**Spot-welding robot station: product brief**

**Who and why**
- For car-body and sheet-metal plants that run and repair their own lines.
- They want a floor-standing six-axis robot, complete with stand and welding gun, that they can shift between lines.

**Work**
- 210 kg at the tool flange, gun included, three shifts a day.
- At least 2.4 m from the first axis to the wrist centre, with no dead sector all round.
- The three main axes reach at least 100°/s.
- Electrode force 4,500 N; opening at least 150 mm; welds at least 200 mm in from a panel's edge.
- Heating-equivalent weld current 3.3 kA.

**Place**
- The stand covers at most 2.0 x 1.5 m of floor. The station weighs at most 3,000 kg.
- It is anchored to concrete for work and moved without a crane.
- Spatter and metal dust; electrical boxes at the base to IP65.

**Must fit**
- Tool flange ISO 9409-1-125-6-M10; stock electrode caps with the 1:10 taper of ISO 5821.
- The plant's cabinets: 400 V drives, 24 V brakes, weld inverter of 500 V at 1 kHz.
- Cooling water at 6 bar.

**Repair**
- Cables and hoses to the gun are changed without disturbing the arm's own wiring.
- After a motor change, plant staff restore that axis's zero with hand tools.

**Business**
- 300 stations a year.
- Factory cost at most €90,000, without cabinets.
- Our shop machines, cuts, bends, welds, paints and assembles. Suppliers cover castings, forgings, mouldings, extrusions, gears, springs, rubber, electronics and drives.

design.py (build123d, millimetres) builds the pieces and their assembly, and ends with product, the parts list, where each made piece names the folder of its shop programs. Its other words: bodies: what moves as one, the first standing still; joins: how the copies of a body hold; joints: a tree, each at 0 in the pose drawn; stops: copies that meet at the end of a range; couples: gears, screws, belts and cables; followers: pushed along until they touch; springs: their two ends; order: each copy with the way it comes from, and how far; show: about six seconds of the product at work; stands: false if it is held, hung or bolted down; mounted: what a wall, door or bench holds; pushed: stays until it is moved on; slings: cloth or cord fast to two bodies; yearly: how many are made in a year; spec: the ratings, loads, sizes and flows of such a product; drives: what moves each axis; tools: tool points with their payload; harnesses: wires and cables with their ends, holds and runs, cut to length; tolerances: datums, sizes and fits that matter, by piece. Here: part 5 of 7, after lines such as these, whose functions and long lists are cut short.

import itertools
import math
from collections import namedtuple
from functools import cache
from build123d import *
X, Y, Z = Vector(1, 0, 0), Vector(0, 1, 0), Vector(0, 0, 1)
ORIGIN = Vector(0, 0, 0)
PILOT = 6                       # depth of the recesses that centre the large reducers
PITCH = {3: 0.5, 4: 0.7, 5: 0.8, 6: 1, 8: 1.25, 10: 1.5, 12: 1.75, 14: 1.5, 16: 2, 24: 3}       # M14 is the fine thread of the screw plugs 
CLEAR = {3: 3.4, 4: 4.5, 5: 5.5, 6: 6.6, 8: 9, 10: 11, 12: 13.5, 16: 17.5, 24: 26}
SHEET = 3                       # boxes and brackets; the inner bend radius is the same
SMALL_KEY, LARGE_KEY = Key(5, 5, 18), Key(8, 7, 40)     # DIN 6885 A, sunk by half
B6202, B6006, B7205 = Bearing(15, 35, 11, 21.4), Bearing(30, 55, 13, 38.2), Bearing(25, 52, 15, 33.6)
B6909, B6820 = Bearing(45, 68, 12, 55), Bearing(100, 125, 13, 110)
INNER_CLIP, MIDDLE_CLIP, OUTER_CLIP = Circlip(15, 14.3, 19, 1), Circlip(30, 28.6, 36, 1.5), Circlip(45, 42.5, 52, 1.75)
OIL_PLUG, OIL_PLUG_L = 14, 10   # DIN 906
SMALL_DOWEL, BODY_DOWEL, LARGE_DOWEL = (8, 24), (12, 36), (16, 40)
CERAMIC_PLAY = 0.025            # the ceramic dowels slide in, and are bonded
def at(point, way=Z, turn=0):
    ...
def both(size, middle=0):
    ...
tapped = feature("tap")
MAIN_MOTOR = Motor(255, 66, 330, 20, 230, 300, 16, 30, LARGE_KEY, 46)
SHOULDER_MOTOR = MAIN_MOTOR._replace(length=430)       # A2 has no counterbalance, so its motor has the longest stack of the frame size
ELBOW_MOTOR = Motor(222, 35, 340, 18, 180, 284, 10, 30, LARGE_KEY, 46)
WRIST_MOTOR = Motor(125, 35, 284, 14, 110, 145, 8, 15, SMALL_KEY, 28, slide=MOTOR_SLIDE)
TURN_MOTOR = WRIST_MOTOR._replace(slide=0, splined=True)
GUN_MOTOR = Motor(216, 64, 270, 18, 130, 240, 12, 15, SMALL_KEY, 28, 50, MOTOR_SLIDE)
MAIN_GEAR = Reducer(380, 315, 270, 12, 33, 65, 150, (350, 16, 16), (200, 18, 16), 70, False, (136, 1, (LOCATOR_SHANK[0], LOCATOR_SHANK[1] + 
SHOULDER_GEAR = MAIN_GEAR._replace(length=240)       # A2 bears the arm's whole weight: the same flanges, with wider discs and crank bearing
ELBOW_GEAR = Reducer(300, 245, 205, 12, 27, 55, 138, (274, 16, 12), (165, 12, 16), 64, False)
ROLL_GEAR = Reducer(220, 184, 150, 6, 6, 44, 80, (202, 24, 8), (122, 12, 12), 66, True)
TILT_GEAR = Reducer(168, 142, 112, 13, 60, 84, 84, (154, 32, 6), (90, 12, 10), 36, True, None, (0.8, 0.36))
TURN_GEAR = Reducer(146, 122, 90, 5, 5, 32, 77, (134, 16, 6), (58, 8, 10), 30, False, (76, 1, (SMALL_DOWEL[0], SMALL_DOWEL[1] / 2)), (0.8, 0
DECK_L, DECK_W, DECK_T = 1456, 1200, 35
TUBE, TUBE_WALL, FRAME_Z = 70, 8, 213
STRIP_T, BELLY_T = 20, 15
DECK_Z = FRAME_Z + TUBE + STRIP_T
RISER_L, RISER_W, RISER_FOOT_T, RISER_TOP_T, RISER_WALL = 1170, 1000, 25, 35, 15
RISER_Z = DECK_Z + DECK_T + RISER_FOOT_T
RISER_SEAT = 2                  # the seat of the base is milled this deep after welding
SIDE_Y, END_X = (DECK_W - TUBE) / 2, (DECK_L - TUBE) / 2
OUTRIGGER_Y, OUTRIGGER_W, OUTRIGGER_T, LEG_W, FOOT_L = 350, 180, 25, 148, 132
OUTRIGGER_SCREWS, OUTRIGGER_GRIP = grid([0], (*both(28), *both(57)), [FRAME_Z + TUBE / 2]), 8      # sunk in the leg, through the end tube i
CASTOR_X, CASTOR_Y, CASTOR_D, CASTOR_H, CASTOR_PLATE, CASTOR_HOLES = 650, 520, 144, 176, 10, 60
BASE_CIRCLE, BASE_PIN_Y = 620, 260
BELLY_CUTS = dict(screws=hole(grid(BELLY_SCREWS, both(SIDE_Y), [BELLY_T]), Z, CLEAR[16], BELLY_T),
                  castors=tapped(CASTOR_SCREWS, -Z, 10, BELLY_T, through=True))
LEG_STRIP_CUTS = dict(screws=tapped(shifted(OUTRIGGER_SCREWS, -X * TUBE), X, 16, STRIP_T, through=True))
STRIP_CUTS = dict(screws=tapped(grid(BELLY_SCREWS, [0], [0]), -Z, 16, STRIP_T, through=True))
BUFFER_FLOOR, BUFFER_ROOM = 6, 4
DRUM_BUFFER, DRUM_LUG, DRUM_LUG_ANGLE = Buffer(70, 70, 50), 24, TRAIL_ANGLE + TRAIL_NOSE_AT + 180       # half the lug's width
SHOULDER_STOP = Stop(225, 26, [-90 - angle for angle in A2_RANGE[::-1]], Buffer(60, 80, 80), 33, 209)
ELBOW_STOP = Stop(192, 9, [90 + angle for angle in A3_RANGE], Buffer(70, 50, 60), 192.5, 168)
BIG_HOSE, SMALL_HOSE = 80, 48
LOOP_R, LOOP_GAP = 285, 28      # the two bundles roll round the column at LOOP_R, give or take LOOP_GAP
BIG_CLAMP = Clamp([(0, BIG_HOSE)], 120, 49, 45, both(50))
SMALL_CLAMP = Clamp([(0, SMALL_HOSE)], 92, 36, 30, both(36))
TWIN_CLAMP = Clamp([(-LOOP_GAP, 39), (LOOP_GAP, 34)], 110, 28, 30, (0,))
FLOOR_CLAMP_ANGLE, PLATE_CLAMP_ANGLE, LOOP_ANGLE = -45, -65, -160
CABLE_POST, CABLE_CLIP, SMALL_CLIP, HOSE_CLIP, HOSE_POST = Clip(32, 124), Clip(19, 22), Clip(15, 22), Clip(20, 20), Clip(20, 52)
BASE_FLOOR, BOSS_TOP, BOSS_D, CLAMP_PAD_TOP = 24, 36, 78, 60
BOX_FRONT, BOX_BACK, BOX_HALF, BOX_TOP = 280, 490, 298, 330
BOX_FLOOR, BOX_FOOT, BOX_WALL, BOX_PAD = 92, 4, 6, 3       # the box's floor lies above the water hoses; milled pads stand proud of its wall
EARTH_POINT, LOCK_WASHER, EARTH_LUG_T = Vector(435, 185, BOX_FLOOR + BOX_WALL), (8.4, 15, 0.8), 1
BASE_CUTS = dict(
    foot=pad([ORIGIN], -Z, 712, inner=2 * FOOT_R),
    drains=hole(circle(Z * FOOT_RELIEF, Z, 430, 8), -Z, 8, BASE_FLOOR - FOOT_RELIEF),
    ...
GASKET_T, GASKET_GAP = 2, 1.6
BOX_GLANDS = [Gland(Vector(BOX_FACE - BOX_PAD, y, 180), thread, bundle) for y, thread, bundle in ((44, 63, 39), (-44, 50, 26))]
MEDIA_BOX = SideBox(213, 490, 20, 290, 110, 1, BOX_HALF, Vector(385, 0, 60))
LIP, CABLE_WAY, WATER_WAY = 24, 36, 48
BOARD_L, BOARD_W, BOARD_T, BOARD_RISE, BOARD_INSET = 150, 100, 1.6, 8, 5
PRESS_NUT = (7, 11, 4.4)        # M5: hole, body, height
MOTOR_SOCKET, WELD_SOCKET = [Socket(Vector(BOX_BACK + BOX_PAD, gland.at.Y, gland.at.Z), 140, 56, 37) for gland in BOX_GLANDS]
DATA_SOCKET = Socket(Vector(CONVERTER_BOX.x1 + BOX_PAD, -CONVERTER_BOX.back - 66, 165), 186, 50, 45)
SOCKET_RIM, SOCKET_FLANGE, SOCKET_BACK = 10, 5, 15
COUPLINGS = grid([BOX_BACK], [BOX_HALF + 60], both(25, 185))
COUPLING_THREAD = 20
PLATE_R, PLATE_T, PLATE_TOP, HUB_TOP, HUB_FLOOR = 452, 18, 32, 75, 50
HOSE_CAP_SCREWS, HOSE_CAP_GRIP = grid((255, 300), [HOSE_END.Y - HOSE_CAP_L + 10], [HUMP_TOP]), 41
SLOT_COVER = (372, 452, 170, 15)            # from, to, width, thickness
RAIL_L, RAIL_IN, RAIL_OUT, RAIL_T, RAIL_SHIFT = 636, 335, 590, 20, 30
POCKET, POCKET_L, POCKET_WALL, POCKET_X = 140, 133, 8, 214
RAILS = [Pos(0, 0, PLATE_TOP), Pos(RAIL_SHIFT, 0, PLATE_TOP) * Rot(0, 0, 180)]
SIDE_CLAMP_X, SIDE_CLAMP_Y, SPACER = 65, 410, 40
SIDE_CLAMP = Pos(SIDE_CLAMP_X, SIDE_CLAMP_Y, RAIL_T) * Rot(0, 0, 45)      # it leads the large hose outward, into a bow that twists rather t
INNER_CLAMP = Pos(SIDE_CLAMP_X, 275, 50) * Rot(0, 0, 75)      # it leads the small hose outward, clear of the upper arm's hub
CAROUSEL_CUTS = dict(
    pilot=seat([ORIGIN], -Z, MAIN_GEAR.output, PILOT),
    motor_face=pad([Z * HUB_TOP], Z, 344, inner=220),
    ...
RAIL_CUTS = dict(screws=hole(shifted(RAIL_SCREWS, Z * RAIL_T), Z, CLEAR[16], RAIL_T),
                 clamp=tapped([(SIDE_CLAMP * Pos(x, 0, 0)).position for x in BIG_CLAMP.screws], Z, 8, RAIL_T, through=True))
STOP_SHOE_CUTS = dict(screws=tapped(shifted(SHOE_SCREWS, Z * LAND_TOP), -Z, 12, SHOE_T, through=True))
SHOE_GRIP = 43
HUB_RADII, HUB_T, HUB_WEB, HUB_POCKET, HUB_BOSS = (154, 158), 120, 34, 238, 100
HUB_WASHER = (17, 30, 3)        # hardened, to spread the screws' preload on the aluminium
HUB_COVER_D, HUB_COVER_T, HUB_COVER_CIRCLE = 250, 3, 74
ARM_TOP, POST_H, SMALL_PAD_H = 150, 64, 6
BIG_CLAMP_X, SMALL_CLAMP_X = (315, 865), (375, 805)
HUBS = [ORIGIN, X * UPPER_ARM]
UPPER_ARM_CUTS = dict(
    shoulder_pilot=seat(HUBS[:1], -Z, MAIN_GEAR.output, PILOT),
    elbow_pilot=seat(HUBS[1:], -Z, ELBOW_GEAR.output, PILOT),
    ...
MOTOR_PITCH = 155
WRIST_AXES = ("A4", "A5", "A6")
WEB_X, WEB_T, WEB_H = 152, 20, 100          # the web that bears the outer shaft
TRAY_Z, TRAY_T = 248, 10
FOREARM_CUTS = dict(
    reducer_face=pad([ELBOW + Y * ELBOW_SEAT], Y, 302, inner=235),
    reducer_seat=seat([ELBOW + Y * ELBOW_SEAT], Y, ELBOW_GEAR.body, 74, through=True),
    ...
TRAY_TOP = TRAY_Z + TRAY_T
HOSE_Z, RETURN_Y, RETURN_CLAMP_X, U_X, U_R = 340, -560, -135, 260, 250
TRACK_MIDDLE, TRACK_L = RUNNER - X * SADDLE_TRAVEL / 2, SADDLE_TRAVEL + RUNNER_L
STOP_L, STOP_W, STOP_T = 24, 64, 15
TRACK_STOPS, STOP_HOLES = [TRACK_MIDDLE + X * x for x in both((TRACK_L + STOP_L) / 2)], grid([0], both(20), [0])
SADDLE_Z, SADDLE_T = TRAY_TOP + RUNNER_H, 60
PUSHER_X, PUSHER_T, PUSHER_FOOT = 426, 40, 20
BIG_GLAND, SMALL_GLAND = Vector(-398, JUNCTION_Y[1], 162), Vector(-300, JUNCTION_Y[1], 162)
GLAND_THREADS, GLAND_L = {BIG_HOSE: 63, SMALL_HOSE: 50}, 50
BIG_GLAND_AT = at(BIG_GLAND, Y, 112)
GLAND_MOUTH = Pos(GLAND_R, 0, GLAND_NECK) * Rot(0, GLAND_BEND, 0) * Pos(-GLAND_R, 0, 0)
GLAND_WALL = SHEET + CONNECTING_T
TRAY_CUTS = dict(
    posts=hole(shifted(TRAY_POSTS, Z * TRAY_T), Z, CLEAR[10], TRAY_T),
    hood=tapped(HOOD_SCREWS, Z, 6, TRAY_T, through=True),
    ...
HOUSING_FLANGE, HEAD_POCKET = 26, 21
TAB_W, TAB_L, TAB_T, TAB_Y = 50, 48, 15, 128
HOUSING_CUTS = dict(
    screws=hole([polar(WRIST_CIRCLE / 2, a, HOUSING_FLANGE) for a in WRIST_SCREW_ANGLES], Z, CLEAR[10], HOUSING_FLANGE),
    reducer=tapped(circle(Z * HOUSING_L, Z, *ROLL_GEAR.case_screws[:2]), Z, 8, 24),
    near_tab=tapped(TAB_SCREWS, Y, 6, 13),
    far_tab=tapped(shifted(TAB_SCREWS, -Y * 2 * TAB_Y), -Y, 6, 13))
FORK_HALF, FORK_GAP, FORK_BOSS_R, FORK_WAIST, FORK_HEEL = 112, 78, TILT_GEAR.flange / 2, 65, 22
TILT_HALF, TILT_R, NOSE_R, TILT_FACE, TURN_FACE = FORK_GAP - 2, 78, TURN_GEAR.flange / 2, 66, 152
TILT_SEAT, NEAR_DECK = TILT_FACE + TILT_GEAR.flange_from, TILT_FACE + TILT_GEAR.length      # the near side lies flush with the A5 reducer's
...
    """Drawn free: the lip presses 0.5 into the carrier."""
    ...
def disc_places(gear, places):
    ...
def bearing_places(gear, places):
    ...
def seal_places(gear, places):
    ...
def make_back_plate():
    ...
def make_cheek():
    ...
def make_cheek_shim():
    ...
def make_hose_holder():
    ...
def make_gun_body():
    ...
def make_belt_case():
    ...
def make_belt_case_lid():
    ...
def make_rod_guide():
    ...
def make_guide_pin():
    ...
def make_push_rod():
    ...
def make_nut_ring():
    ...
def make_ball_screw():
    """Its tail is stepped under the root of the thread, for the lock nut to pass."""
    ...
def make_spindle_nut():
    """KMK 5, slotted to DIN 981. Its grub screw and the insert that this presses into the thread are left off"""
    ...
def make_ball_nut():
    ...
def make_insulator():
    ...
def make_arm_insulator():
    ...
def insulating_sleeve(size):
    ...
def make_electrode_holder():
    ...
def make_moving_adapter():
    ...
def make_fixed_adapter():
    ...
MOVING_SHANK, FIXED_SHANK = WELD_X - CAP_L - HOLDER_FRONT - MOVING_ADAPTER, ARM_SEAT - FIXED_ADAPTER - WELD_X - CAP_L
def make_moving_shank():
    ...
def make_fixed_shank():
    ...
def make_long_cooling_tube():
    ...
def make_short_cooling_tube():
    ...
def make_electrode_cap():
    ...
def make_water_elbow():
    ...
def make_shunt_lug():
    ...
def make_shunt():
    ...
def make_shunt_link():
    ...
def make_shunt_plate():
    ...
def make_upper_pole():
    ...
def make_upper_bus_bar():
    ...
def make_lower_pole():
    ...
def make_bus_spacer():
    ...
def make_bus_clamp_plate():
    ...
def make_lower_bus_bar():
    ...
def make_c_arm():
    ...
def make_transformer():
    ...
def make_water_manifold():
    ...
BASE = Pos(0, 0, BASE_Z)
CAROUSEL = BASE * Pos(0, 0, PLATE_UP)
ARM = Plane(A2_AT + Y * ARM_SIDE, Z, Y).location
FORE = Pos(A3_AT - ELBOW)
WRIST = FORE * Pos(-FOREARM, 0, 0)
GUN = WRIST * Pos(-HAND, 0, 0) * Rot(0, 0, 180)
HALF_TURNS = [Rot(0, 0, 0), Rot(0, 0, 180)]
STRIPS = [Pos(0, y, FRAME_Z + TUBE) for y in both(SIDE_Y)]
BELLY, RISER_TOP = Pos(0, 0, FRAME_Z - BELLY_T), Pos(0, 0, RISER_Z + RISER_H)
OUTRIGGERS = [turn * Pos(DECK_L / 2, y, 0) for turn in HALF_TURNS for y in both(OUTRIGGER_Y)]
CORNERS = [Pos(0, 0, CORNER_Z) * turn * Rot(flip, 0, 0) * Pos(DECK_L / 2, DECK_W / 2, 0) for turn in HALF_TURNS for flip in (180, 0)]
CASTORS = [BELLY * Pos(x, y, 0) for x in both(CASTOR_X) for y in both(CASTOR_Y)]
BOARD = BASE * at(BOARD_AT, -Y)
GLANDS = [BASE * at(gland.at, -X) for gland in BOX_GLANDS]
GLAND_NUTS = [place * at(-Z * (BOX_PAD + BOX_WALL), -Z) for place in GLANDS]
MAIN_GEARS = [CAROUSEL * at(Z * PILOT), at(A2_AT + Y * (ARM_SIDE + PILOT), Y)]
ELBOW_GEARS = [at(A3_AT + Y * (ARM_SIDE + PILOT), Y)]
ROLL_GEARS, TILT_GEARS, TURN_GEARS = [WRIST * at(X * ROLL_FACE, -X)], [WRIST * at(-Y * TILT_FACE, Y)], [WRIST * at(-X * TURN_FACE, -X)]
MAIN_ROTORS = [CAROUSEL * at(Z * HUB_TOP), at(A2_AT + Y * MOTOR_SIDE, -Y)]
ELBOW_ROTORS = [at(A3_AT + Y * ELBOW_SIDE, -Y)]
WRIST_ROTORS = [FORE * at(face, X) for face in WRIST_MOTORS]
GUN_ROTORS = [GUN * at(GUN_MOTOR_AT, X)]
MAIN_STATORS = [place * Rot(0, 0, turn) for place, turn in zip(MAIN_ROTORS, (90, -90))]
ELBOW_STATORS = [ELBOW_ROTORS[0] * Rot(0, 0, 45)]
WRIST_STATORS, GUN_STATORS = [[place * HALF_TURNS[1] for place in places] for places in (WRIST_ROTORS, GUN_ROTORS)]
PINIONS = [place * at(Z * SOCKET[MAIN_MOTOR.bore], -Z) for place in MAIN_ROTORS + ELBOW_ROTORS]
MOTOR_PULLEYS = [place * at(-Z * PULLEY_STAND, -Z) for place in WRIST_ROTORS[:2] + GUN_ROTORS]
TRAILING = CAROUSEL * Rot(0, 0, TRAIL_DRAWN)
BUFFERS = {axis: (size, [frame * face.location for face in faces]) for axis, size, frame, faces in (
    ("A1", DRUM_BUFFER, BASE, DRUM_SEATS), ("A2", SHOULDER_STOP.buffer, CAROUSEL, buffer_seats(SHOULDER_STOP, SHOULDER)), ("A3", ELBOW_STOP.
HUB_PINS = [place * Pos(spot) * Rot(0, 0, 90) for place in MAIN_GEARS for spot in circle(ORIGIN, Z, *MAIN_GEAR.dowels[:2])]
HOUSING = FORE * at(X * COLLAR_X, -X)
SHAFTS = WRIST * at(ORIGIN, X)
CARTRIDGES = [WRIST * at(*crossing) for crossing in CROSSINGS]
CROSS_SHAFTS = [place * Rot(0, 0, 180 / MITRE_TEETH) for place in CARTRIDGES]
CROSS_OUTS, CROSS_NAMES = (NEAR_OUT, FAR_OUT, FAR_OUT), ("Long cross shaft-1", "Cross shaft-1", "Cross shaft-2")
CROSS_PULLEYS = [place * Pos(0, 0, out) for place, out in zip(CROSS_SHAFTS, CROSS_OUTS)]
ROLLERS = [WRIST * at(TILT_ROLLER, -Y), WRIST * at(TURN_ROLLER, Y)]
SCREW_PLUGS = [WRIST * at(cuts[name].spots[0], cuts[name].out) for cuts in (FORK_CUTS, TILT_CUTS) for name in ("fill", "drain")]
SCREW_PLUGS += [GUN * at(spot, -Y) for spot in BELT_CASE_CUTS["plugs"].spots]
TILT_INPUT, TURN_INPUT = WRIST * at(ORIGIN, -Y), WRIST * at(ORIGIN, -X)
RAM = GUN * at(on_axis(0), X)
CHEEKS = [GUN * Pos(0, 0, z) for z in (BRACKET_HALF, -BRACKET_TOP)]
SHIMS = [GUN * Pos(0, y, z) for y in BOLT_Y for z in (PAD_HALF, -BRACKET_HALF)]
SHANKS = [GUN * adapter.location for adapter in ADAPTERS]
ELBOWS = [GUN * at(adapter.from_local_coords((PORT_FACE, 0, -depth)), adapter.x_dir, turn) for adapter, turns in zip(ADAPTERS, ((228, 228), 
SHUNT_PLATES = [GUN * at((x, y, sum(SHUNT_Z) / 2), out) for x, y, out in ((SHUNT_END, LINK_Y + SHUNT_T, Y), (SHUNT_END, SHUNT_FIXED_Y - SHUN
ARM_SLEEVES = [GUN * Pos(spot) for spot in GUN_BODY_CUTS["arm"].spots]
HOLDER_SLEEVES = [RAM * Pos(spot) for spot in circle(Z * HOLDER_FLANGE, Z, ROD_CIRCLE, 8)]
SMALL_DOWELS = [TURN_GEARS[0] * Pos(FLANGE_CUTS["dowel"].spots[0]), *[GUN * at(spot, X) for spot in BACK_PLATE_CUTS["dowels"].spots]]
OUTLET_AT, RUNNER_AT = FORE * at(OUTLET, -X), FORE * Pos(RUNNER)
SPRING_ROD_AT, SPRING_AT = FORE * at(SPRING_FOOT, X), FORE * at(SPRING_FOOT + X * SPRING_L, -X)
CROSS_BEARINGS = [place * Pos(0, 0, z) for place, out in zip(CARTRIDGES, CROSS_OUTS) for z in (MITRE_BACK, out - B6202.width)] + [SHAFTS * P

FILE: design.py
SCREW_BEARINGS = [RAM * Pos(0, 0, BODY_BACK + k * B7205.width) for k in range(2)]

# Each key: its shaft, the shaft's place and diameter, and where the key begins.
KEYS = [*[(f"Motor pulley-{k + 1}", place, INNER_D, MOTOR_PULLEY_END) for k, place in enumerate(MOTOR_PULLEYS)],
        *[(shaft, SHAFTS, d, z) for shaft, d, starts in (("Outer shaft-1", OUTER_D, OUTER_KEYS), ("Middle shaft-1", MIDDLE_D, MIDDLE_KEYS), ("Inner shaft-1", INNER_D, INNER_KEYS)) for z in starts],
        *[(shaft, place, INNER_D, z) for shaft, place, out in zip(CROSS_NAMES, CROSS_SHAFTS, CROSS_OUTS) for z in cross_keys(out)],
        ("A5 reducer input-1", TILT_INPUT, INNER_D, cross_keys(NEAR_OUT)[1]), ("A6 reducer input-1", TURN_INPUT, INNER_D, MITRE_TOE),
        ("Ball screw-1", RAM, SCREW_SEAT, SCREW_TAIL)]

# The faces that the clamps stand on; the hose runs along y.
QUARTER = Rot(0, 0, 90)
TWIN_FEET = [BASE * Rot(0, 0, FLOOR_CLAMP_ANGLE) * Pos(LOOP_R, 0, CLAMP_PAD_TOP), CAROUSEL * Rot(0, 0, PLATE_CLAMP_ANGLE) * at(X * LOOP_R, -Z)]
CLAMP_NUT = TWIN_FEET[1] * Pos(0, 0, 2 * TWIN_CLAMP.half)      # the upper clamp is drawn shut from above
SMALL_FEET = [CAROUSEL * INNER_CLAMP, *[ARM * Pos(x, 0, ARM_TOP + SMALL_PAD_H) * QUARTER for x in SMALL_CLAMP_X]]
BIG_FEET = [CAROUSEL * RAILS[0] * SIDE_CLAMP * Pos(0, 0, SPACER), *[ARM * Pos(x, 0, ARM_TOP + POST_H) * QUARTER for x in BIG_CLAMP_X],
            FORE * Pos(RETURN_CLAMP_X, RETURN_Y, TRAY_TOP + SPACER) * QUARTER, GUN * HOLDER_CLAMP * QUARTER]
SPACERS = [frame * Pos(spot) for frame, cuts in ((CAROUSEL * RAILS[0], RAIL_CUTS), (FORE, TRAY_CUTS)) for spot in cuts["clamp"].spots]
CLIPS = {piece: (clip, [frame * at(spot, cut.out, turn) for spot in cut.spots]) for piece, clip, frame, turn, cut in (
    ("Cable post", CABLE_POST, CAROUSEL, 0, CAROUSEL_CUTS["cable_post"]), ("Cable clip", CABLE_CLIP, FORE, 90, FOREARM_CUTS["clip"]),
    ("Small cable clip", SMALL_CLIP, FORE, 90, FOREARM_CUTS["small_clip"]), ("Hose clip", HOSE_CLIP, GUN, 0, SHUNT_LUG_CUTS["clip"]), ("Hose post", HOSE_POST, GUN, 0, C_ARM_CUTS["post"]))}


def clamp_places(clamp, feet):
    return [foot * at(Z * clamp.half, way) for foot in feet for way in (-Z, Z)]


def copies(places, piece):
    return [place * piece for place in places]


def nutted(holes):
    return tapped(holes.spots, holes.out, 5)


PRESS_NUTS = [(box, frame * at(spot, cut.out))
              for box, frame, cuts in (("Media box-1", BASE, MEDIA_BOX_CUTS), ("Junction box-1", FORE, JUNCTION_CUTS))
              for cut in cuts.values() if cut.d == PRESS_NUT[0] for spot in cut.spots]
HOLDER_NUTS = [GUN * HOLDER_CLAMP * at((0, y, -HOLDER_T), -Z) for y in BIG_CLAMP.screws]
WRIST_PULLEYS = [*CROSS_PULLEYS, TILT_INPUT * Pos(0, 0, NEAR_OUT)]
# The ends of the shafts whose pulleys are capped, by body.
CAPS = {**{body: place * Pos(0, 0, PULLEY_L) for body, place in zip(("A5 cross shaft", "A6 cross shaft", "A6 pivot shaft", "A5 input"), WRIST_PULLEYS)},
        "gun screw": RAM * at(Z * SCREW_TAIL, -Z)}

# Socket cap screws by the body that carries them: the places of the tapped piece, its holes, the grip and the length.
# All are set with thread locker; those at the reducers and the trailing stop are of class 12.9.
FASTENINGS = {
    "frame": {
        "belly plate": (STRIPS, STRIP_CUTS["screws"], TUBE + BELLY_T, 100),
        **{f"outrigger {k}": ([place], LEG_STRIP_CUTS["screws"], TUBE + OUTRIGGER_GRIP, 100) for k, place in enumerate(OUTRIGGERS, 1)},
        "castors": ([BELLY], BELLY_CUTS["castors"], CASTOR_PLATE, 20),
        "base": ([BASE], BASE_CUTS["bolts"], RISER_TOP_T - RISER_SEAT, 70),
        "A1 case": ([BASE], BASE_CUTS["reducer"], 32, 55),
        **{f"A1 buffer {k}": ([BASE], BASE_CUTS[f"buffer_{k}"], BUFFER_FLOOR, 20) for k in (1, 2)},
        "floor clamp": ([BASE], BASE_CUTS["clamp"], 2 * TWIN_CLAMP.half, 70),
        "earth": ([BASE], BASE_CUTS["earth"], BOX_FOOT + BOX_WALL + LOCK_WASHER[2] + EARTH_LUG_T, 25),
        "connection box": ([BASE], BASE_CUTS["box"], BOX_FOOT + BOX_WALL, 25),
        "connection lid": ([BASE], CONNECTION_BOX_CUTS["lid"], GASKET_GAP + SHEET, 12),
        "sockets": ([BASE], CONNECTION_BOX_CUTS["sockets"], SOCKET_FLANGE, 12),
        "converter box": ([BASE], CONNECTION_BOX_CUTS["converter"], GASKET_GAP + BOX_WALL, 16),
        "media box": ([BASE], CONNECTION_BOX_CUTS["media"], SHEET, 12),
        "data socket": ([BASE], CONVERTER_BOX_CUTS["socket"], SOCKET_FLANGE, 12),
        "converter lid": ([BASE], CONVERTER_BOX_CUTS["lid"], GASKET_GAP + SHEET, 12),
        "media lid": ([BASE], nutted(MEDIA_BOX_CUTS["lid"]), SHEET, 10),
        "board": ([BASE], CONVERTER_BOX_CUTS["posts"], BOARD_T, 8)},
    "carousel": {
        "A1 output": (MAIN_GEARS[:1], output_cut(MAIN_GEAR), HUB_FLOOR - PILOT, 70),
        "A1 motor": ([CAROUSEL], CAROUSEL_CUTS["motor"], MAIN_MOTOR.flange, 45),
        "A2 motor": ([CAROUSEL], CAROUSEL_CUTS["side_motor"], MAIN_MOTOR.flange, 45),
        "A2 case": ([CAROUSEL], CAROUSEL_CUTS["reducer"], 32, 55),
        "rails": ([CAROUSEL], CAROUSEL_CUTS["rails"], RAIL_T, 45),
        "slot cover": ([CAROUSEL], CAROUSEL_CUTS["cover"], SLOT_COVER[3], 30),
        "hose cap": ([CAROUSEL], CAROUSEL_CUTS["hose_cap"], HOSE_CAP_GRIP, 50),
        "plate clamp": ([CLAMP_NUT], tapped([ORIGIN], -Z, 8), PLATE_TOP + 2 * TWIN_CLAMP.half, 100),
        **{f"A2 buffer {k}": ([CAROUSEL], CAROUSEL_CUTS[f"buffer_{k}"], BUFFER_FLOOR, 20) for k in (1, 2)},
        "inner clamp": ([CAROUSEL], CAROUSEL_CUTS["clamp"], 2 * SMALL_CLAMP.half, 90),
        "side clamp": ([CAROUSEL * RAILS[0]], RAIL_CUTS["clamp"], SPACER + 2 * BIG_CLAMP.half, 150)},
    "upper arm": {
        "A2 output": (MAIN_GEARS[1:], output_cut(SHOULDER_GEAR), HUB_WEB - PILOT + HUB_WASHER[2], 55),
        "A3 output": (ELBOW_GEARS, output_cut(ELBOW_GEAR), HUB_WEB - PILOT + HUB_WASHER[2], 55),
        "hub covers": ([ARM], UPPER_ARM_CUTS["covers"], HUB_COVER_T, 16),
        "big clamps": ([ARM], UPPER_ARM_CUTS["big_clamps"], 2 * BIG_CLAMP.half, 120),
        "small clamps": ([ARM], UPPER_ARM_CUTS["small_clamps"], 2 * SMALL_CLAMP.half, 90)},
    "forearm": {
        "A3 case": ([FORE], FOREARM_CUTS["reducer"], 28, 50),
        **{f"A3 buffer {k}": ([FORE], FOREARM_CUTS[f"buffer_{k}"], BUFFER_FLOOR, 20) for k in (1, 2)},
        "A3 motor": ([FORE], FOREARM_CUTS["motor"], ELBOW_MOTOR.flange, 40),
        **{f"{axis} motor": ([FORE], FOREARM_CUTS[f"{axis}_motor"], WRIST_MOTOR.flange, 30) for axis in WRIST_AXES},
        "window cover": ([FORE], FOREARM_CUTS["window"], SHEET, 12),
        "wrist": ([FORE], FOREARM_CUTS["wrist"], HOUSING_FLANGE, 45),
        "A4 case": ([HOUSING], HOUSING_CUTS["reducer"], 29, 50),
        "near tab": ([HOUSING], HOUSING_CUTS["near_tab"], TAB_T, 25),
        "far tab": ([HOUSING], HOUSING_CUTS["far_tab"], TAB_T, 25),
        "tray": ([FORE], FOREARM_CUTS["tray"], TRAY_T, 30),
        "junction box": ([FORE], FOREARM_CUTS["junction"], GLAND_WALL, 20),
        "junction lid": ([FORE], nutted(JUNCTION_CUTS["lid"]), SHEET, 10),
        "guard": ([FORE], FOREARM_CUTS["guard"], SHEET, 16),
        "stay side": ([FORE], FOREARM_CUTS["stay"], SHEET, 16),
        "stay top": ([FORE], TRAY_CUTS["stay"], SHEET, 12),
        "hood": ([FORE], TRAY_CUTS["hood"], SHEET, 12),
        "mouth": ([FORE], TRAY_CUTS["mouth"], SHEET, 12),
        "spring rod": ([SPRING_ROD_AT], SPRING_ROD_CUTS["screw"], SHEET, 20),
        "track": ([FORE], TRAY_CUTS["track"], 9, 20),
        "track stops": ([FORE], TRAY_CUTS["stops"], STOP_T, 25),
        "return clamp": ([FORE], TRAY_CUTS["clamp"], SPACER + 2 * BIG_CLAMP.half, 150),
        "outlet": ([OUTLET_AT], OUTLET_CUTS["screws"], SHEET, 12)},
    "trailing stop": {"stop pin": ([TRAILING], STOP_SHOE_CUTS["screws"], SHOE_GRIP, 55)},
    "saddle": {
        "saddle": ([RUNNER_AT], RUNNER_CUTS["saddle"], SADDLE_T / 2, 35),
        "pusher": ([FORE], SADDLE_CUTS["pusher"], PUSHER_FOOT, 40)},
    "fork": {
        "A4 output": ([WRIST], FORK_CUTS["root"], ROLL_GEAR.length - 13, 90),
        "A5 case": ([WRIST], FORK_CUTS["reducer"], 17, 35),
        "near roller": ([WRIST], FORK_CUTS["near_roller"], ROLLER_H, 60),
        "far roller": ([WRIST], FORK_CUTS["far_roller"], ROLLER_H, 60),
        "near cartridge": ([WRIST], FORK_CUTS["near"], 4, 16),
        "far cartridge": ([WRIST], FORK_CUTS["far"], 4, 16),
        "near cover": ([WRIST], FORK_CUTS["near_cover"], 30, 40),
        "far cover": ([WRIST], FORK_CUTS["far_cover"], 30, 40)},
    "tilting body": {
        "A5 output": ([WRIST], TILT_CUTS["drive"], TILT_GEAR.length - 11, 90),
        "A6 case": ([WRIST], TILT_CUTS["nose"], 20, 30),
        "trunnion": ([WRIST], TILT_CUTS["trunnion"], 40, 50)},
    "gun": {
        "A6 output": (TURN_GEARS, output_cut(TURN_GEAR), 14, 30),
        "tool": (TURN_GEARS, FLANGE_CUTS["tool"], 20, 35),
        "cheeks": (CHEEKS, CHEEK_CUTS["ends"], 20, 40),
        "hose holder": ([GUN], BACK_PLATE_CUTS["holder"], HOLDER_T, 20),
        "holder clamp": ([GUN], HOLDER_CUTS["clamp"], 2 * BIG_CLAMP.half, 120),
        "body top": ([GUN], GUN_BODY_CUTS["top"], CHEEK_T + SHIM_T, 45),
        "body bottom": ([GUN], GUN_BODY_CUTS["bottom"], CHEEK_T + SHIM_T, 45),
        "transformer top": ([GUN], TRANSFORMER_CUTS["top"], CHEEK_T + SHIM_T, 45),
        "transformer bottom": ([GUN], TRANSFORMER_CUTS["bottom"], CHEEK_T + SHIM_T, 45),
        "belt case": ([GUN], GUN_BODY_CUTS["case"], BODY_BACK - CASE_FLOOR, 60),
        "belt case lid": ([GUN], BELT_CASE_CUTS["lid"], CASE_LID_T, 16),
        "gun motor": ([GUN], BELT_CASE_CUTS["motor"], GUN_MOTOR.flange, 40),
        "rod guide": ([GUN], GUN_BODY_CUTS["guide"], 26, 40),
        "C-arm": ([GUN], C_ARM_CUTS["bolts"], ARM_LUG_T + ARM_SLEEVE.thick + HUB_WASHER[2], 65),
        "fixed adapter": ([GUN], C_ARM_CUTS["adapter"], ADAPTER_T, 25),
        "fixed terminal": ([GUN], UPPER_BUS_CUTS["terminal"], 0, 16),
        "lower pole": ([GUN], TRANSFORMER_CUTS["minus"], 45 - BUS_HEAD, 55),
        "lower bus": ([GUN], LOWER_POLE_CUTS["bar"], BUS_RISER[1] - BUS_HEAD - POLE_X[1], 80),
        "lower bus arm": ([GUN], C_ARM_CUTS["bus"], BUS_T + BUS_CLAMP_T, 70),
        "upper pole": ([GUN], TRANSFORMER_CUTS["plus"], 45, 65),
        "upper bus": ([GUN], UPPER_BUS_CUTS["pole"], 50, 65),
        "shunt fixed": (SHUNT_PLATES[1:2], SHUNT_PLATE_CUTS["screws"], SHUNT_T + 16, 45)},
    "ram": {
        "ball nut": ([RAM], NUT_RING_CUTS["nut"], NUT_FLANGE[1], 35),
        "nut ring": ([RAM], ROD_CUTS["ring"], ROD_REAR - NUT_FACE, 30),
        "electrode holder": ([RAM], ROD_CUTS["holder"], HOLDER_FLANGE + HOLDER_SLEEVE.thick - ROD_FRONT, 40),
        "moving adapter": ([GUN], ELECTRODE_HOLDER_CUTS["adapter"], ADAPTER_T, 25),
        "moving terminal": ([GUN], SHUNT_LUG_CUTS["terminal"], 0, 16),
        "shunt lug": ([GUN], ELECTRODE_HOLDER_CUTS["lug"], 70, 90),
        "shunt link": (SHUNT_PLATES[2:], SHUNT_PLATE_CUTS["screws"], LINK_T + LUG_W, 60),
        "shunt moving": (SHUNT_PLATES[:1], SHUNT_PLATE_CUTS["screws"], SHUNT_T + LINK_T, 40)},
    **{body: {f"{body} cap": ([place], cap_thread(0), SHEET, 12)} for body, place in CAPS.items()}}
Screw = namedtuple("Screw", "name job body d length place")
SCREWS = []
for body_name, jobs in FASTENINGS.items():
    for job, (frames, holes, grip, length) in jobs.items():
        for place in [frame * at(spot + holes.out * grip, holes.out) for frame in frames for spot in holes.spots]:
            number = 1 + sum((screw.d, screw.length) == (holes.d, length) for screw in SCREWS)
            SCREWS.append(Screw(f"Screw M{holes.d}x{length}-{number}", job, body_name, holes.d, length, place))


def screws(d, length):
    return [screw.place * cap_screw(d, length) for screw in SCREWS if (screw.d, screw.length) == (d, length)]


if __name__ == "__main__":
    assembly = Compound(children=[
        BASE * make_base(),  # Base-1
        BASE * Pos(EARTH_POINT) * sleeve(*LOCK_WASHER),  # Earth lock washer-1
        *copies([Pos(0, y, FRAME_Z + TUBE / 2) for y in both(SIDE_Y)], make_side_tube()),  # Side tube
        *copies([turn * Pos(END_X, 0, FRAME_Z + TUBE / 2) * QUARTER for turn in HALF_TURNS], make_end_tube()),  # End tube
        *copies(STRIPS, make_deck_strip()),  # Deck strip
        Pos(0, 0, DECK_Z) * make_deck(),  # Deck-1
        BELLY * make_belly_plate(),  # Belly plate-1
        Pos(0, 0, DECK_Z + DECK_T) * make_riser_foot(),  # Riser foot-1
        *copies([turn * Pos(0, 0, RISER_Z) for turn in HALF_TURNS], make_riser_side()),  # Riser side
        *copies([turn * Pos((RISER_L - RISER_WALL) / 2 - 8, 0, RISER_Z) for turn in HALF_TURNS], make_riser_end()),  # Riser end
        RISER_TOP * make_riser_top(),  # Riser top-1
        *copies(CORNERS, make_corner_plate()),  # Corner plate
        *copies(OUTRIGGERS, make_outrigger_leg()),  # Outrigger leg
        *copies(OUTRIGGERS, make_outrigger_foot()),  # Outrigger foot
        *copies([place * Pos(OUTRIGGER_T, 0, OUTRIGGER_T) for place in OUTRIGGERS], make_gusset()),  # Gusset
        *copies(OUTRIGGERS, make_outrigger_strip()),  # Outrigger strip
        *copies(CASTORS, make_castor_plate()),  # Castor plate
        *copies(CASTORS, make_castor_frame()),  # Castor frame

        *copies(CASTORS, make_castor_hand_wheel()),  # Castor hand wheel
        *copies(CASTORS, make_castor_wheel()),  # Castor wheel
        *copies(CASTORS, make_castor_foot()),  # Castor foot
        BASE * Pos(0, -BASE_PIN_Y, 0) * locating_pin(),  # Base pin-1
        *copies([BASE * Pos(0, BASE_PIN_Y, 0), *HUB_PINS], locating_pin(diamond=True)),  # Diamond pin
        BASE * make_connection_box(),  # Connection box-1
        BASE * make_connection_gasket(),  # Connection gasket-1
        BASE * make_connection_lid(),  # Connection lid-1
        GLANDS[0] * cable_gland(BOX_GLANDS[0]),  # Motor cable gland-1
        GLANDS[1] * cable_gland(BOX_GLANDS[1]),  # Weld cable gland-1
        BASE * make_passage_gasket(),  # Passage gasket-1
        BASE * make_converter_box(),  # Converter box-1
        BASE * make_converter_gasket(),  # Converter gasket-1
        BASE * make_converter_lid(),  # Converter lid-1
        BASE * make_media_box(),  # Media box-1
        BASE * make_media_lid(),  # Media lid-1
        BOARD * make_converter_board(),  # Converter board-1
        BASE * at(MEDIA_BOX.way + Y * BOX_HALF, Y) * grommet(WATER_WAY, SHEET),  # Hose grommet-1
        BASE * panel_socket(MOTOR_SOCKET, True),  # Motor socket-1
        BASE * panel_socket(WELD_SOCKET, True),  # Weld socket-1
        BASE * panel_socket(DATA_SOCKET, False),  # Data socket-1
        *copies([BASE * at(spot, X) for spot in COUPLINGS], make_water_coupling()),  # Water coupling
        *copies([BASE * at(spot - X * SHEET, -X) for spot in COUPLINGS], lock_nut(COUPLING_THREAD, 27)),  # Coupling nut
        CAROUSEL * make_carousel(),  # Carousel-1
        CAROUSEL * make_slot_cover(),  # Slot cover-1
        CAROUSEL * make_hose_cap(),  # Hose cap-1
        TRAILING * make_stop_shoe(),  # Stop shoe-1
        TRAILING * make_stop_pin(),  # Stop pin-1
        *copies(BUFFERS["A1"][1], buffer(DRUM_BUFFER)),  # A1 buffer
        *copies(BUFFERS["A2"][1], buffer(SHOULDER_STOP.buffer)),  # A2 buffer
        *copies(BUFFERS["A3"][1], buffer(ELBOW_STOP.buffer)),  # A3 buffer
        *copies([CAROUSEL * rail for rail in RAILS], make_fork_rail()),  # Fork rail
        *copies([CAROUSEL * rail * Pos(x, RAIL_OUT - POCKET / 2 - 4, -POCKET / 2) for rail in RAILS for x in both(POCKET_X)], make_fork_pocket()),  # Fork pocket
        ARM * make_upper_arm(),  # Upper arm-1
        *copies([ARM * Pos(hub + Z * HUB_T) for hub in HUBS], make_hub_cover()),  # Hub cover
        *copies([ARM * Pos(spot) for hub in ("shoulder", "elbow") for spot in UPPER_ARM_CUTS[hub].spots], sleeve(*HUB_WASHER)),  # Hub washer
        FORE * make_forearm(),  # Forearm-1
        FORE * make_window_cover(),  # Window cover-1
        *copies(MAIN_STATORS[:1], motor_stator(MAIN_MOTOR)),  # Main motor stator
        *copies(MAIN_ROTORS[:1], motor_rotor(MAIN_MOTOR)),  # Main motor rotor
        *copies(MAIN_STATORS[:1], motor_brake(MAIN_MOTOR)),  # Main motor brake
        *copies(MAIN_STATORS[:1], motor_resolver(MAIN_MOTOR)),  # Main motor resolver
        *copies(MAIN_STATORS[1:], motor_stator(SHOULDER_MOTOR)),  # Shoulder motor stator
        *copies(MAIN_ROTORS[1:], motor_rotor(SHOULDER_MOTOR)),  # Shoulder motor rotor
        *copies(MAIN_STATORS[1:], motor_brake(SHOULDER_MOTOR)),  # Shoulder motor brake
        *copies(MAIN_STATORS[1:], motor_resolver(SHOULDER_MOTOR)),  # Shoulder motor resolver
        *copies(ELBOW_STATORS, motor_stator(ELBOW_MOTOR)),  # Elbow motor stator
        *copies(ELBOW_ROTORS, motor_rotor(ELBOW_MOTOR)),  # Elbow motor rotor
        *copies(ELBOW_STATORS, motor_brake(ELBOW_MOTOR)),  # Elbow motor brake
        *copies(ELBOW_STATORS, motor_resolver(ELBOW_MOTOR)),  # Elbow motor resolver
        *copies(WRIST_STATORS[:2], motor_stator(WRIST_MOTOR)),  # Wrist motor stator
        *copies(WRIST_ROTORS[:2], motor_rotor(WRIST_MOTOR)),  # Wrist motor rotor
        *copies(WRIST_STATORS[:2], motor_brake(WRIST_MOTOR)),  # Wrist motor brake
        *copies(WRIST_STATORS[:2], motor_resolver(WRIST_MOTOR)),  # Wrist motor resolver
        *copies(WRIST_STATORS[2:], motor_stator(TURN_MOTOR)),  # A6 motor stator
        *copies(WRIST_ROTORS[2:], motor_rotor(TURN_MOTOR)),  # A6 motor rotor
        *copies(WRIST_STATORS[2:], motor_brake(TURN_MOTOR)),  # A6 motor brake
        *copies(WRIST_STATORS[2:], motor_resolver(TURN_MOTOR)),  # A6 motor resolver
        *copies(GUN_STATORS, motor_stator(GUN_MOTOR)),  # Gun motor stator
        *copies(GUN_ROTORS, motor_rotor(GUN_MOTOR)),  # Gun motor rotor
        *copies(GUN_STATORS, motor_brake(GUN_MOTOR)),  # Gun motor brake
        *copies(GUN_STATORS, motor_resolver(GUN_MOTOR)),  # Gun motor resolver
        *copies(MAIN_GEARS[:1], reducer_case(MAIN_GEAR)),  # Main reducer case
        *copies(MAIN_GEARS[:1], reducer_carrier(MAIN_GEAR)),  # Main reducer carrier
        *copies(MAIN_GEARS[:1], reducer_input(MAIN_GEAR)),  # Main reducer input
        *copies(disc_places(MAIN_GEAR, MAIN_GEARS[:1]), reducer_disc(MAIN_GEAR)),  # Main reducer disc
        *copies(bearing_places(MAIN_GEAR, MAIN_GEARS[:1]), reducer_bearing(MAIN_GEAR)),  # Main reducer bearing
        *copies(seal_places(MAIN_GEAR, MAIN_GEARS[:1]), reducer_seal(MAIN_GEAR)),  # Main reducer seal
        *copies(MAIN_GEARS[1:], reducer_case(SHOULDER_GEAR)),  # Shoulder reducer case
        *copies(MAIN_GEARS[1:], reducer_carrier(SHOULDER_GEAR)),  # Shoulder reducer carrier
        *copies(MAIN_GEARS[1:], reducer_input(SHOULDER_GEAR)),  # Shoulder reducer input
        *copies(disc_places(SHOULDER_GEAR, MAIN_GEARS[1:]), reducer_disc(SHOULDER_GEAR)),  # Shoulder reducer disc
        *copies(bearing_places(SHOULDER_GEAR, MAIN_GEARS[1:]), reducer_bearing(SHOULDER_GEAR)),  # Shoulder reducer bearing
        *copies(seal_places(SHOULDER_GEAR, MAIN_GEARS[1:]), reducer_seal(SHOULDER_GEAR)),  # Shoulder reducer seal
        *copies(ELBOW_GEARS, reducer_case(ELBOW_GEAR)),  # Elbow reducer case
        *copies(ELBOW_GEARS, reducer_carrier(ELBOW_GEAR)),  # Elbow reducer carrier
        *copies(ELBOW_GEARS, reducer_input(ELBOW_GEAR)),  # Elbow reducer input
        *copies(disc_places(ELBOW_GEAR, ELBOW_GEARS), reducer_disc(ELBOW_GEAR)),  # Elbow reducer disc
        *copies(bearing_places(ELBOW_GEAR, ELBOW_GEARS), reducer_bearing(ELBOW_GEAR)),  # Elbow reducer bearing
        *copies(seal_places(ELBOW_GEAR, ELBOW_GEARS), reducer_seal(ELBOW_GEAR)),  # Elbow reducer seal
        *copies(ROLL_GEARS, reducer_case(ROLL_GEAR)),  # A4 reducer case
        *copies(ROLL_GEARS, reducer_carrier(ROLL_GEAR)),  # A4 reducer carrier
        *copies(ROLL_GEARS, reducer_input(ROLL_GEAR)),  # A4 reducer input
        *copies(disc_places(ROLL_GEAR, ROLL_GEARS), reducer_disc(ROLL_GEAR)),  # A4 reducer disc
        *copies(bearing_places(ROLL_GEAR, ROLL_GEARS), reducer_bearing(ROLL_GEAR)),  # A4 reducer bearing
        *copies(seal_places(ROLL_GEAR, ROLL_GEARS), reducer_seal(ROLL_GEAR)),  # A4 reducer seal
        *copies(TILT_GEARS, reducer_case(TILT_GEAR)),  # A5 reducer case
        *copies(TILT_GEARS, reducer_carrier(TILT_GEAR)),  # A5 reducer carrier
        *copies(TILT_GEARS, reducer_input(TILT_GEAR)),  # A5 reducer input
        *copies(disc_places(TILT_GEAR, TILT_GEARS), reducer_disc(TILT_GEAR)),  # A5 reducer disc
        *copies(bearing_places(TILT_GEAR, TILT_GEARS), reducer_bearing(TILT_GEAR)),  # A5 reducer bearing
        *copies(seal_places(TILT_GEAR, TILT_GEARS), reducer_seal(TILT_GEAR)),  # A5 reducer seal
        *copies(TURN_GEARS, reducer_case(TURN_GEAR)),  # A6 reducer case
        *copies(TURN_GEARS, reducer_carrier(TURN_GEAR)),  # A6 reducer carrier
        *copies(TURN_GEARS, reducer_input(TURN_GEAR)),  # A6 reducer input
        *copies(disc_places(TURN_GEAR, TURN_GEARS), reducer_disc(TURN_GEAR)),  # A6 reducer disc
        *copies(bearing_places(TURN_GEAR, TURN_GEARS), reducer_bearing(TURN_GEAR)),  # A6 reducer bearing
        *copies(seal_places(TURN_GEAR, TURN_GEARS), reducer_seal(TURN_GEAR)),  # A6 reducer seal
        *copies(PINIONS, make_input_pinion()),  # Input pinion
        *copies([place * Pos(MAIN_MOTOR.bore / 2, 0, 0) for place in PINIONS], parallel_key(LARGE_KEY)),  # Pinion key
        *copies([place * Pos(d / 2, 0, z) for _, place, d, z in KEYS], parallel_key(SMALL_KEY)),  # Key
        *copies(MOTOR_PULLEYS, make_motor_pulley()),  # Motor pulley
        *copies([place * turn for place, turn in zip(MOTOR_PULLEYS, HALF_TURNS)], belt(MOTOR_PITCH, (MOTOR_TEETH, SHAFT_TEETH))),  # Motor belt
        SHAFTS * make_outer_shaft(),  # Outer shaft-1
        SHAFTS * make_middle_shaft(),  # Middle shaft-1
        SHAFTS * make_inner_shaft(),  # Inner shaft-1
        SHAFTS * Pos(0, 0, OUTER_SHAFT[1] - PULLEY_L) * make_outer_pulley(),  # Outer pulley-1
        SHAFTS * Pos(0, 0, MIDDLE_PULLEY_Z) * make_middle_pulley(),  # Middle pulley-1
        RAM * at(Z * SCREW_PULLEY_X, -Z) * make_screw_pulley(),  # Screw pulley-1
        FORE * at(X * WEB_X, -X) * inner_ring(B6909),  # Bearing 6909 inner-1
        FORE * at(X * WEB_X, -X) * outer_ring(B6909),  # Bearing 6909 outer-1
        SHAFTS * Pos(0, 0, TILT_STATION + TUBE_MITRE_BACK) * inner_ring(B6006),  # Bearing 6006 inner-1
        SHAFTS * Pos(0, 0, TILT_STATION + TUBE_MITRE_BACK) * outer_ring(B6006),  # Bearing 6006 outer-1
        *copies([SHAFTS * Pos(0, 0, z) for z in (OUTER_SHAFT[0], STEADY_Z, OUTER_SHAFT[1] - NEEDLE[2])], pressed_bush(*NEEDLE)),  # Needle bearing
        *copies([SHAFTS * Pos(0, 0, z) for z in (MIDDLE_SHAFT[0] + INNER_SEAL[2], STEADY_Z, MIDDLE_SHAFT[1] - INNER_NEEDLE[2])], pressed_bush(*INNER_NEEDLE)),  # Inner needle bearing
        SHAFTS * Pos(0, 0, MIDDLE_SHAFT[0]) * lip_seal(*INNER_SEAL),  # Inner shaft seal-1
        ROLL_GEARS[0] * Pos(0, 0, -ROLL_SEAL) * lip_seal(*MIDDLE_SEAL),  # Middle shaft seal-1
        *copies([SHAFTS * at(Z * z, Z * side) for z, side in INNER_CLIPS], circlip(INNER_CLIP)),  # Inner circlip
        *copies([SHAFTS * at(Z * z, Z * side) for z, side in MIDDLE_CLIPS], circlip(MIDDLE_CLIP)),  # Middle circlip
        *copies([SHAFTS * at(Z * z, Z * side) for z, side in OUTER_CLIPS], circlip(OUTER_CLIP)),  # Outer circlip
        HOUSING * make_wrist_housing(),  # Wrist housing-1
        *copies([HOUSING * turn for turn in HALF_TURNS], make_gauge_tab()),  # Gauge tab
        WRIST * make_fork(),  # Fork-1
        *copies([WRIST * at(way * deck, way) for _, way, deck in STATIONS], make_belt_cover()),  # Belt cover
        *copies(SCREW_PLUGS, set_screw(OIL_PLUG, OIL_PLUG_L)),  # Screw plug
        CARTRIDGES[0] * make_long_cartridge(),  # Long cartridge-1
        CARTRIDGES[1] * make_cartridge(),  # Cartridge-1
        CARTRIDGES[2] * make_trunnion(),  # Trunnion-1
        *copies([place * Pos(0, 0, face - O_RING_UNDER) for place, face in zip(CARTRIDGES, (NEAR_DECK, FORK_HALF, TILT_HALF))], make_o_ring()),  # O-ring
        CROSS_SHAFTS[0] * make_long_cross_shaft(),  # Long cross shaft-1
        *copies(CROSS_SHAFTS[1:], make_cross_shaft()),  # Cross shaft
        *copies([place * at(-Z * (B6202.width + 2), -Z) for place in CROSS_PULLEYS], lip_seal(*CROSS_SEAL)),  # Cross shaft seal
        *copies(CROSS_BEARINGS, inner_ring(B6202)),  # Bearing 6202 inner
        *copies(CROSS_BEARINGS, outer_ring(B6202)),  # Bearing 6202 outer
        *copies([*CROSS_SHAFTS, SHAFTS * at(Z * TURN_STATION, -Z), TURN_INPUT], make_mitre_gear()),  # Mitre gear
        SHAFTS * Pos(0, 0, TILT_STATION) * make_tube_mitre_gear(),  # Tube mitre gear-1
        *copies(WRIST_PULLEYS, make_wrist_pulley()),  # Wrist pulley
        *copies(CAPS.values(), make_pulley_cap()),  # Pulley cap
        TILT_INPUT * Pos(0, 0, NEAR_OUT) * belt(TILT_STATION, (WRIST_TEETH, WRIST_TEETH), (TILT_ROLLER.X, TILT_ROLLER.Z)),  # A5 belt-1
        CARTRIDGES[2] * Pos(0, 0, FAR_OUT) * belt(TURN_STATION, (WRIST_TEETH, WRIST_TEETH), (TURN_ROLLER.X, -TURN_ROLLER.Z)),  # A6 belt-1
        *copies(ROLLERS, make_roller_hub()),  # Tension roller hub
        *copies(ROLLERS, make_roller()),  # Tension roller
        WRIST * at(Y * FORK_HALF, -Y) * inner_ring(B6820),  # Bearing 6820 inner-1
        WRIST * at(Y * FORK_HALF, -Y) * outer_ring(B6820),  # Bearing 6820 outer-1
        WRIST * make_tilting_body(),  # Tilting body-1
        TURN_GEARS[0] * make_tool_flange(),  # Tool flange-1
        GUN * at(ORIGIN, X) * make_centring_ring(),  # Centring ring-1
        GUN * at((-12, 0, FLANGE_CIRCLE / 2), X) * dowel(FLANGE_PIN, 24),  # Flange pin-1
        FORE * make_retractor_tray(),  # Retractor tray-1
        FORE * make_retractor_hood(),  # Retractor hood-1
        FORE * make_retractor_mouth(),  # Retractor mouth-1
        OUTLET_AT * make_outlet_ring(),  # Outlet ring-1
        FORE * Pos(TRACK_MIDDLE) * make_track(),  # Track-1
        RUNNER_AT * make_runner_block(),  # Runner block-1
        *copies([FORE * Pos(stop) for stop in TRACK_STOPS], make_track_stop()),  # Track stop
        FORE * make_hose_saddle(),  # Hose saddle-1
        FORE * make_spring_block(),  # Spring block-1
        SPRING_ROD_AT * make_spring_rod(),  # Spring rod-1
        SPRING_AT * make_return_spring(),  # Return spring-1
        FORE * make_tray_stay(),  # Tray stay-1
        FORE * make_hose_guard(),  # Hose guard-1
        FORE * make_junction_box(),  # Junction box-1
        FORE * make_connecting_plate(),  # Connecting plate-1
        *copies([place for _, place in PRESS_NUTS], make_press_in_nut()),  # Press-in nut
        *copies(HOLDER_NUTS, lock_nut(8, 13, 6.8)),  # Holder nut
        FORE * make_junction_lid(),  # Junction lid-1
        FORE * BIG_GLAND_AT * hose_gland(BIG_HOSE, GLAND_MOUTH),  # Large gland-1
        FORE * at(SMALL_GLAND, Y) * hose_gland(SMALL_HOSE),  # Small gland-1
        *copies([FORE * at(BIG_GLAND - Y * GLAND_WALL, -Y), GLAND_NUTS[0]], lock_nut(GLAND_THREADS[BIG_HOSE], 72)),  # Large gland nut
        *copies([FORE * at(SMALL_GLAND - Y * GLAND_WALL, -Y), GLAND_NUTS[1]], lock_nut(GLAND_THREADS[SMALL_HOSE], 58)),  # Small gland nut
        *copies(clamp_places(BIG_CLAMP, BIG_FEET), clamp_half(BIG_CLAMP)),  # Large clamp half
        *copies(clamp_places(SMALL_CLAMP, SMALL_FEET), clamp_half(SMALL_CLAMP)),  # Small clamp half
        *copies(clamp_places(TWIN_CLAMP, TWIN_FEET), clamp_half(TWIN_CLAMP)),  # Twin clamp half
        CLAMP_NUT * make_clamp_plate(),  # Clamp plate-1
        *copies(SPACERS, sleeve(CLEAR[8], 20, SPACER)),  # Clamp spacer
        *copies(CLIPS["Cable post"][1], ring_clip(CABLE_POST)),  # Cable post
        *copies(CLIPS["Cable clip"][1], ring_clip(CABLE_CLIP)),  # Cable clip
        *copies(CLIPS["Small cable clip"][1], ring_clip(SMALL_CLIP)),  # Small cable clip
        *copies(CLIPS["Hose clip"][1], ring_clip(HOSE_CLIP)),  # Hose clip
        *copies(CLIPS["Hose post"][1], ring_clip(HOSE_POST)),  # Hose post
        GUN * make_back_plate(),  # Back plate-1
        *copies(CHEEKS, make_cheek()),  # Cheek
        *copies(SHIMS, make_cheek_shim()),  # Cheek shim
        GUN * make_hose_holder(),  # Hose holder-1
        GUN * make_gun_body(),  # Gun body-1
        GUN * make_belt_case(),  # Belt case-1
        GUN * make_belt_case_lid(),  # Belt case lid-1
        MOTOR_PULLEYS[2] * HALF_TURNS[1] * belt(GUN_MOTOR_AT.Z, (MOTOR_TEETH, MOTOR_TEETH)),  # Gun belt-1
        RAM * make_rod_guide(),  # Rod guide-1
        *copies([RAM * at(Z * GUIDE_REAR), RAM * at(Z * BUSH_FRONT, -Z)], pressed_bush(*ROD_BUSH)),  # Rod bush
        RAM * Pos(0, 0, BUSH_FRONT) * lip_seal(*WIPER),  # Rod wiper-1

        RAM * at((ROD_R - ROD_GROOVE + 1, 0, GUIDE_PIN_X), X) * make_guide_pin(),  # Guide pin-1
        RAM * make_push_rod(),  # Push rod-1
        RAM * make_nut_ring(),  # Nut ring-1
        RAM * make_ball_screw(),  # Ball screw-1
        RAM * make_ball_nut(),  # Ball nut-1
        *copies(SCREW_BEARINGS, inner_ring(B7205)),  # Bearing 7205 inner
        *copies(SCREW_BEARINGS, outer_ring(B7205)),  # Bearing 7205 outer
        RAM * at(Z * BODY_BACK, -Z) * make_spindle_nut(),  # Spindle nut-1
        RAM * make_insulator(),  # Insulator-1
        GUN * make_electrode_holder(),  # Electrode holder-1
        *copies(HOLDER_SLEEVES, insulating_sleeve(HOLDER_SLEEVE)),  # Holder sleeve
        SHANKS[0] * make_moving_adapter(),  # Moving adapter-1
        SHANKS[1] * make_fixed_adapter(),  # Fixed adapter-1
        SHANKS[0] * make_moving_shank(),  # Moving shank-1
        SHANKS[1] * make_fixed_shank(),  # Fixed shank-1
        SHANKS[0] * Pos(0, 0, -TUBE_DEPTH) * make_long_cooling_tube(),  # Long cooling tube-1
        SHANKS[1] * Pos(0, 0, -TUBE_DEPTH) * make_short_cooling_tube(),  # Short cooling tube-1
        *copies([place * Pos(0, 0, z) for place, z in zip(SHANKS, (MOVING_SHANK, FIXED_SHANK))], make_electrode_cap()),  # Electrode cap
        *copies(ELBOWS, make_water_elbow()),  # Water elbow
        GUN * make_shunt_lug(),  # Shunt lug-1
        GUN * make_shunt(),  # Shunt-1
        *copies(SHUNT_PLATES, make_shunt_plate()),  # Shunt plate
        GUN * make_shunt_link(),  # Shunt link-1
        GUN * make_upper_pole(),  # Upper pole-1
        GUN * make_upper_bus_bar(),  # Upper bus bar-1
        GUN * make_lower_pole(),  # Lower pole-1
        GUN * make_bus_spacer(),  # Bus spacer-1
        GUN * make_bus_clamp_plate(),  # Bus clamp plate-1
        GUN * make_lower_bus_bar(),  # Lower bus bar-1
        GUN * make_c_arm(),  # C arm-1
        GUN * make_arm_insulator(),  # Arm insulator-1
        *copies(ARM_SLEEVES, insulating_sleeve(ARM_SLEEVE)),  # Arm sleeve
        *copies([place * Pos(0, 0, ARM_SLEEVE.thick) for place in ARM_SLEEVES], sleeve(*HUB_WASHER)),  # Arm washer
        *dowels([GUN * Pos(spot) for spot in C_ARM_CUTS["dowels"].spots], LARGE_DOWEL, -CERAMIC_PLAY),  # Ceramic dowel
        *dowels([GUN * Pos(x, y, z) for z in (BRACKET_HALF, -BRACKET_HALF) for x, y in BODY_DOWELS], BODY_DOWEL),  # Body dowel
        *dowels(SMALL_DOWELS, SMALL_DOWEL),  # Small dowel
        GUN * make_transformer(),  # Transformer-1
        GUN * make_water_manifold(),  # Water manifold-1
        *screws(3, 8),  # Screw M3x8
        *screws(4, 12),  # Screw M4x12
        *screws(5, 10),  # Screw M5x10
        *screws(5, 12),  # Screw M5x12
        *screws(5, 16),  # Screw M5x16
        *screws(5, 20),  # Screw M5x20
        *screws(5, 35),  # Screw M5x35
        *screws(5, 40),  # Screw M5x40
        *screws(5, 50),  # Screw M5x50
        *screws(6, 12),  # Screw M6x12
        *screws(6, 16),  # Screw M6x16
        *screws(6, 25),  # Screw M6x25
        *screws(6, 30),  # Screw M6x30
        *screws(6, 35),  # Screw M6x35
        *screws(6, 40),  # Screw M6x40
        *screws(6, 50),  # Screw M6x50
        *screws(8, 16),  # Screw M8x16
        *screws(8, 20),  # Screw M8x20
        *screws(8, 25),  # Screw M8x25
        *screws(8, 30),  # Screw M8x30
        *screws(8, 35),  # Screw M8x35
        *screws(8, 40),  # Screw M8x40
        *screws(8, 45),  # Screw M8x45
        *screws(8, 50),  # Screw M8x50
        *screws(8, 60),  # Screw M8x60
        *screws(8, 70),  # Screw M8x70
        *screws(8, 90),  # Screw M8x90
        *screws(8, 100),  # Screw M8x100
        *screws(8, 120),  # Screw M8x120
        *screws(8, 150),  # Screw M8x150
        *screws(10, 16),  # Screw M10x16
        *screws(10, 20),  # Screw M10x20
        *screws(10, 30),  # Screw M10x30
        *screws(10, 35),  # Screw M10x35
        *screws(10, 40),  # Screw M10x40
        *screws(10, 45),  # Screw M10x45
        *screws(10, 55),  # Screw M10x55
        *screws(10, 60),  # Screw M10x60
        *screws(10, 65),  # Screw M10x65
        *screws(10, 70),  # Screw M10x70
        *screws(10, 80),  # Screw M10x80
        *screws(10, 90),  # Screw M10x90
        *screws(12, 40),  # Screw M12x40
        *screws(12, 50),  # Screw M12x50
        *screws(12, 55),  # Screw M12x55
        *screws(12, 90),  # Screw M12x90
        *screws(16, 45),  # Screw M16x45
        *screws(16, 55),  # Screw M16x55
        *screws(16, 65),  # Screw M16x65
        *screws(16, 70),  # Screw M16x70
        *screws(16, 100),  # Screw M16x100
        *screws(24, 70),  # Screw M24x70
    ])


# ================================================================ the product
ORANGE, RED, WHITE, PALE = "#ff8c10 paint", "#f51414 paint", "#fafafa paint", "#e0e0d4 paint"
GREY, DARK, BLACK = "#92928a paint", "#55564f paint", "#151513 paint"
STEEL, IRON, CAST_ALLOY, ALLOY, SHEET_ALLOY = "mild steel S235", "ductile iron", "aluminium A356", "aluminium 6061-T6", "aluminium 5052-H32"
GEAR_STEEL, SHAFT_STEEL, STRONG_ALLOY = "case-hardening steel 16MnCr5", "steel C45", "aluminium 7075-T6"


def xyz(vector):
    return [round(size, 3) + 0.0 for size in Vector(vector)]


def point(frame, spot=ORIGIN):
    return xyz((frame * Pos(Vector(spot))).position)


def heading(frame, way=Z):
    return xyz((frame * Pos(Vector(way))).position - frame.position)


def thread(d, pitch, start, end, male=True):
    return {"male": male, "d": d, "pitch": pitch, "from": xyz(start), "to": xyz(end)}


def threads(cuts):
    return [thread(cut.d, PITCH[cut.d], spot, spot - cut.out * cut.depth, False) for cut in cuts for spot in cut.spots if cut.kind == "tap"]


def named(piece, *numbers):
    return [f"{piece}-{number}" for number in numbers or [1]]


def made(material, finish, *names):
    return {name: {"folder": name.lower().replace(" ", "_"), "material": material, "finish": finish} for name in names}


def bought(what, finish, grams, material="steel", **more):
    return {"bought": what, "finish": finish, "material": material, "grams": round(grams, 1), **more}
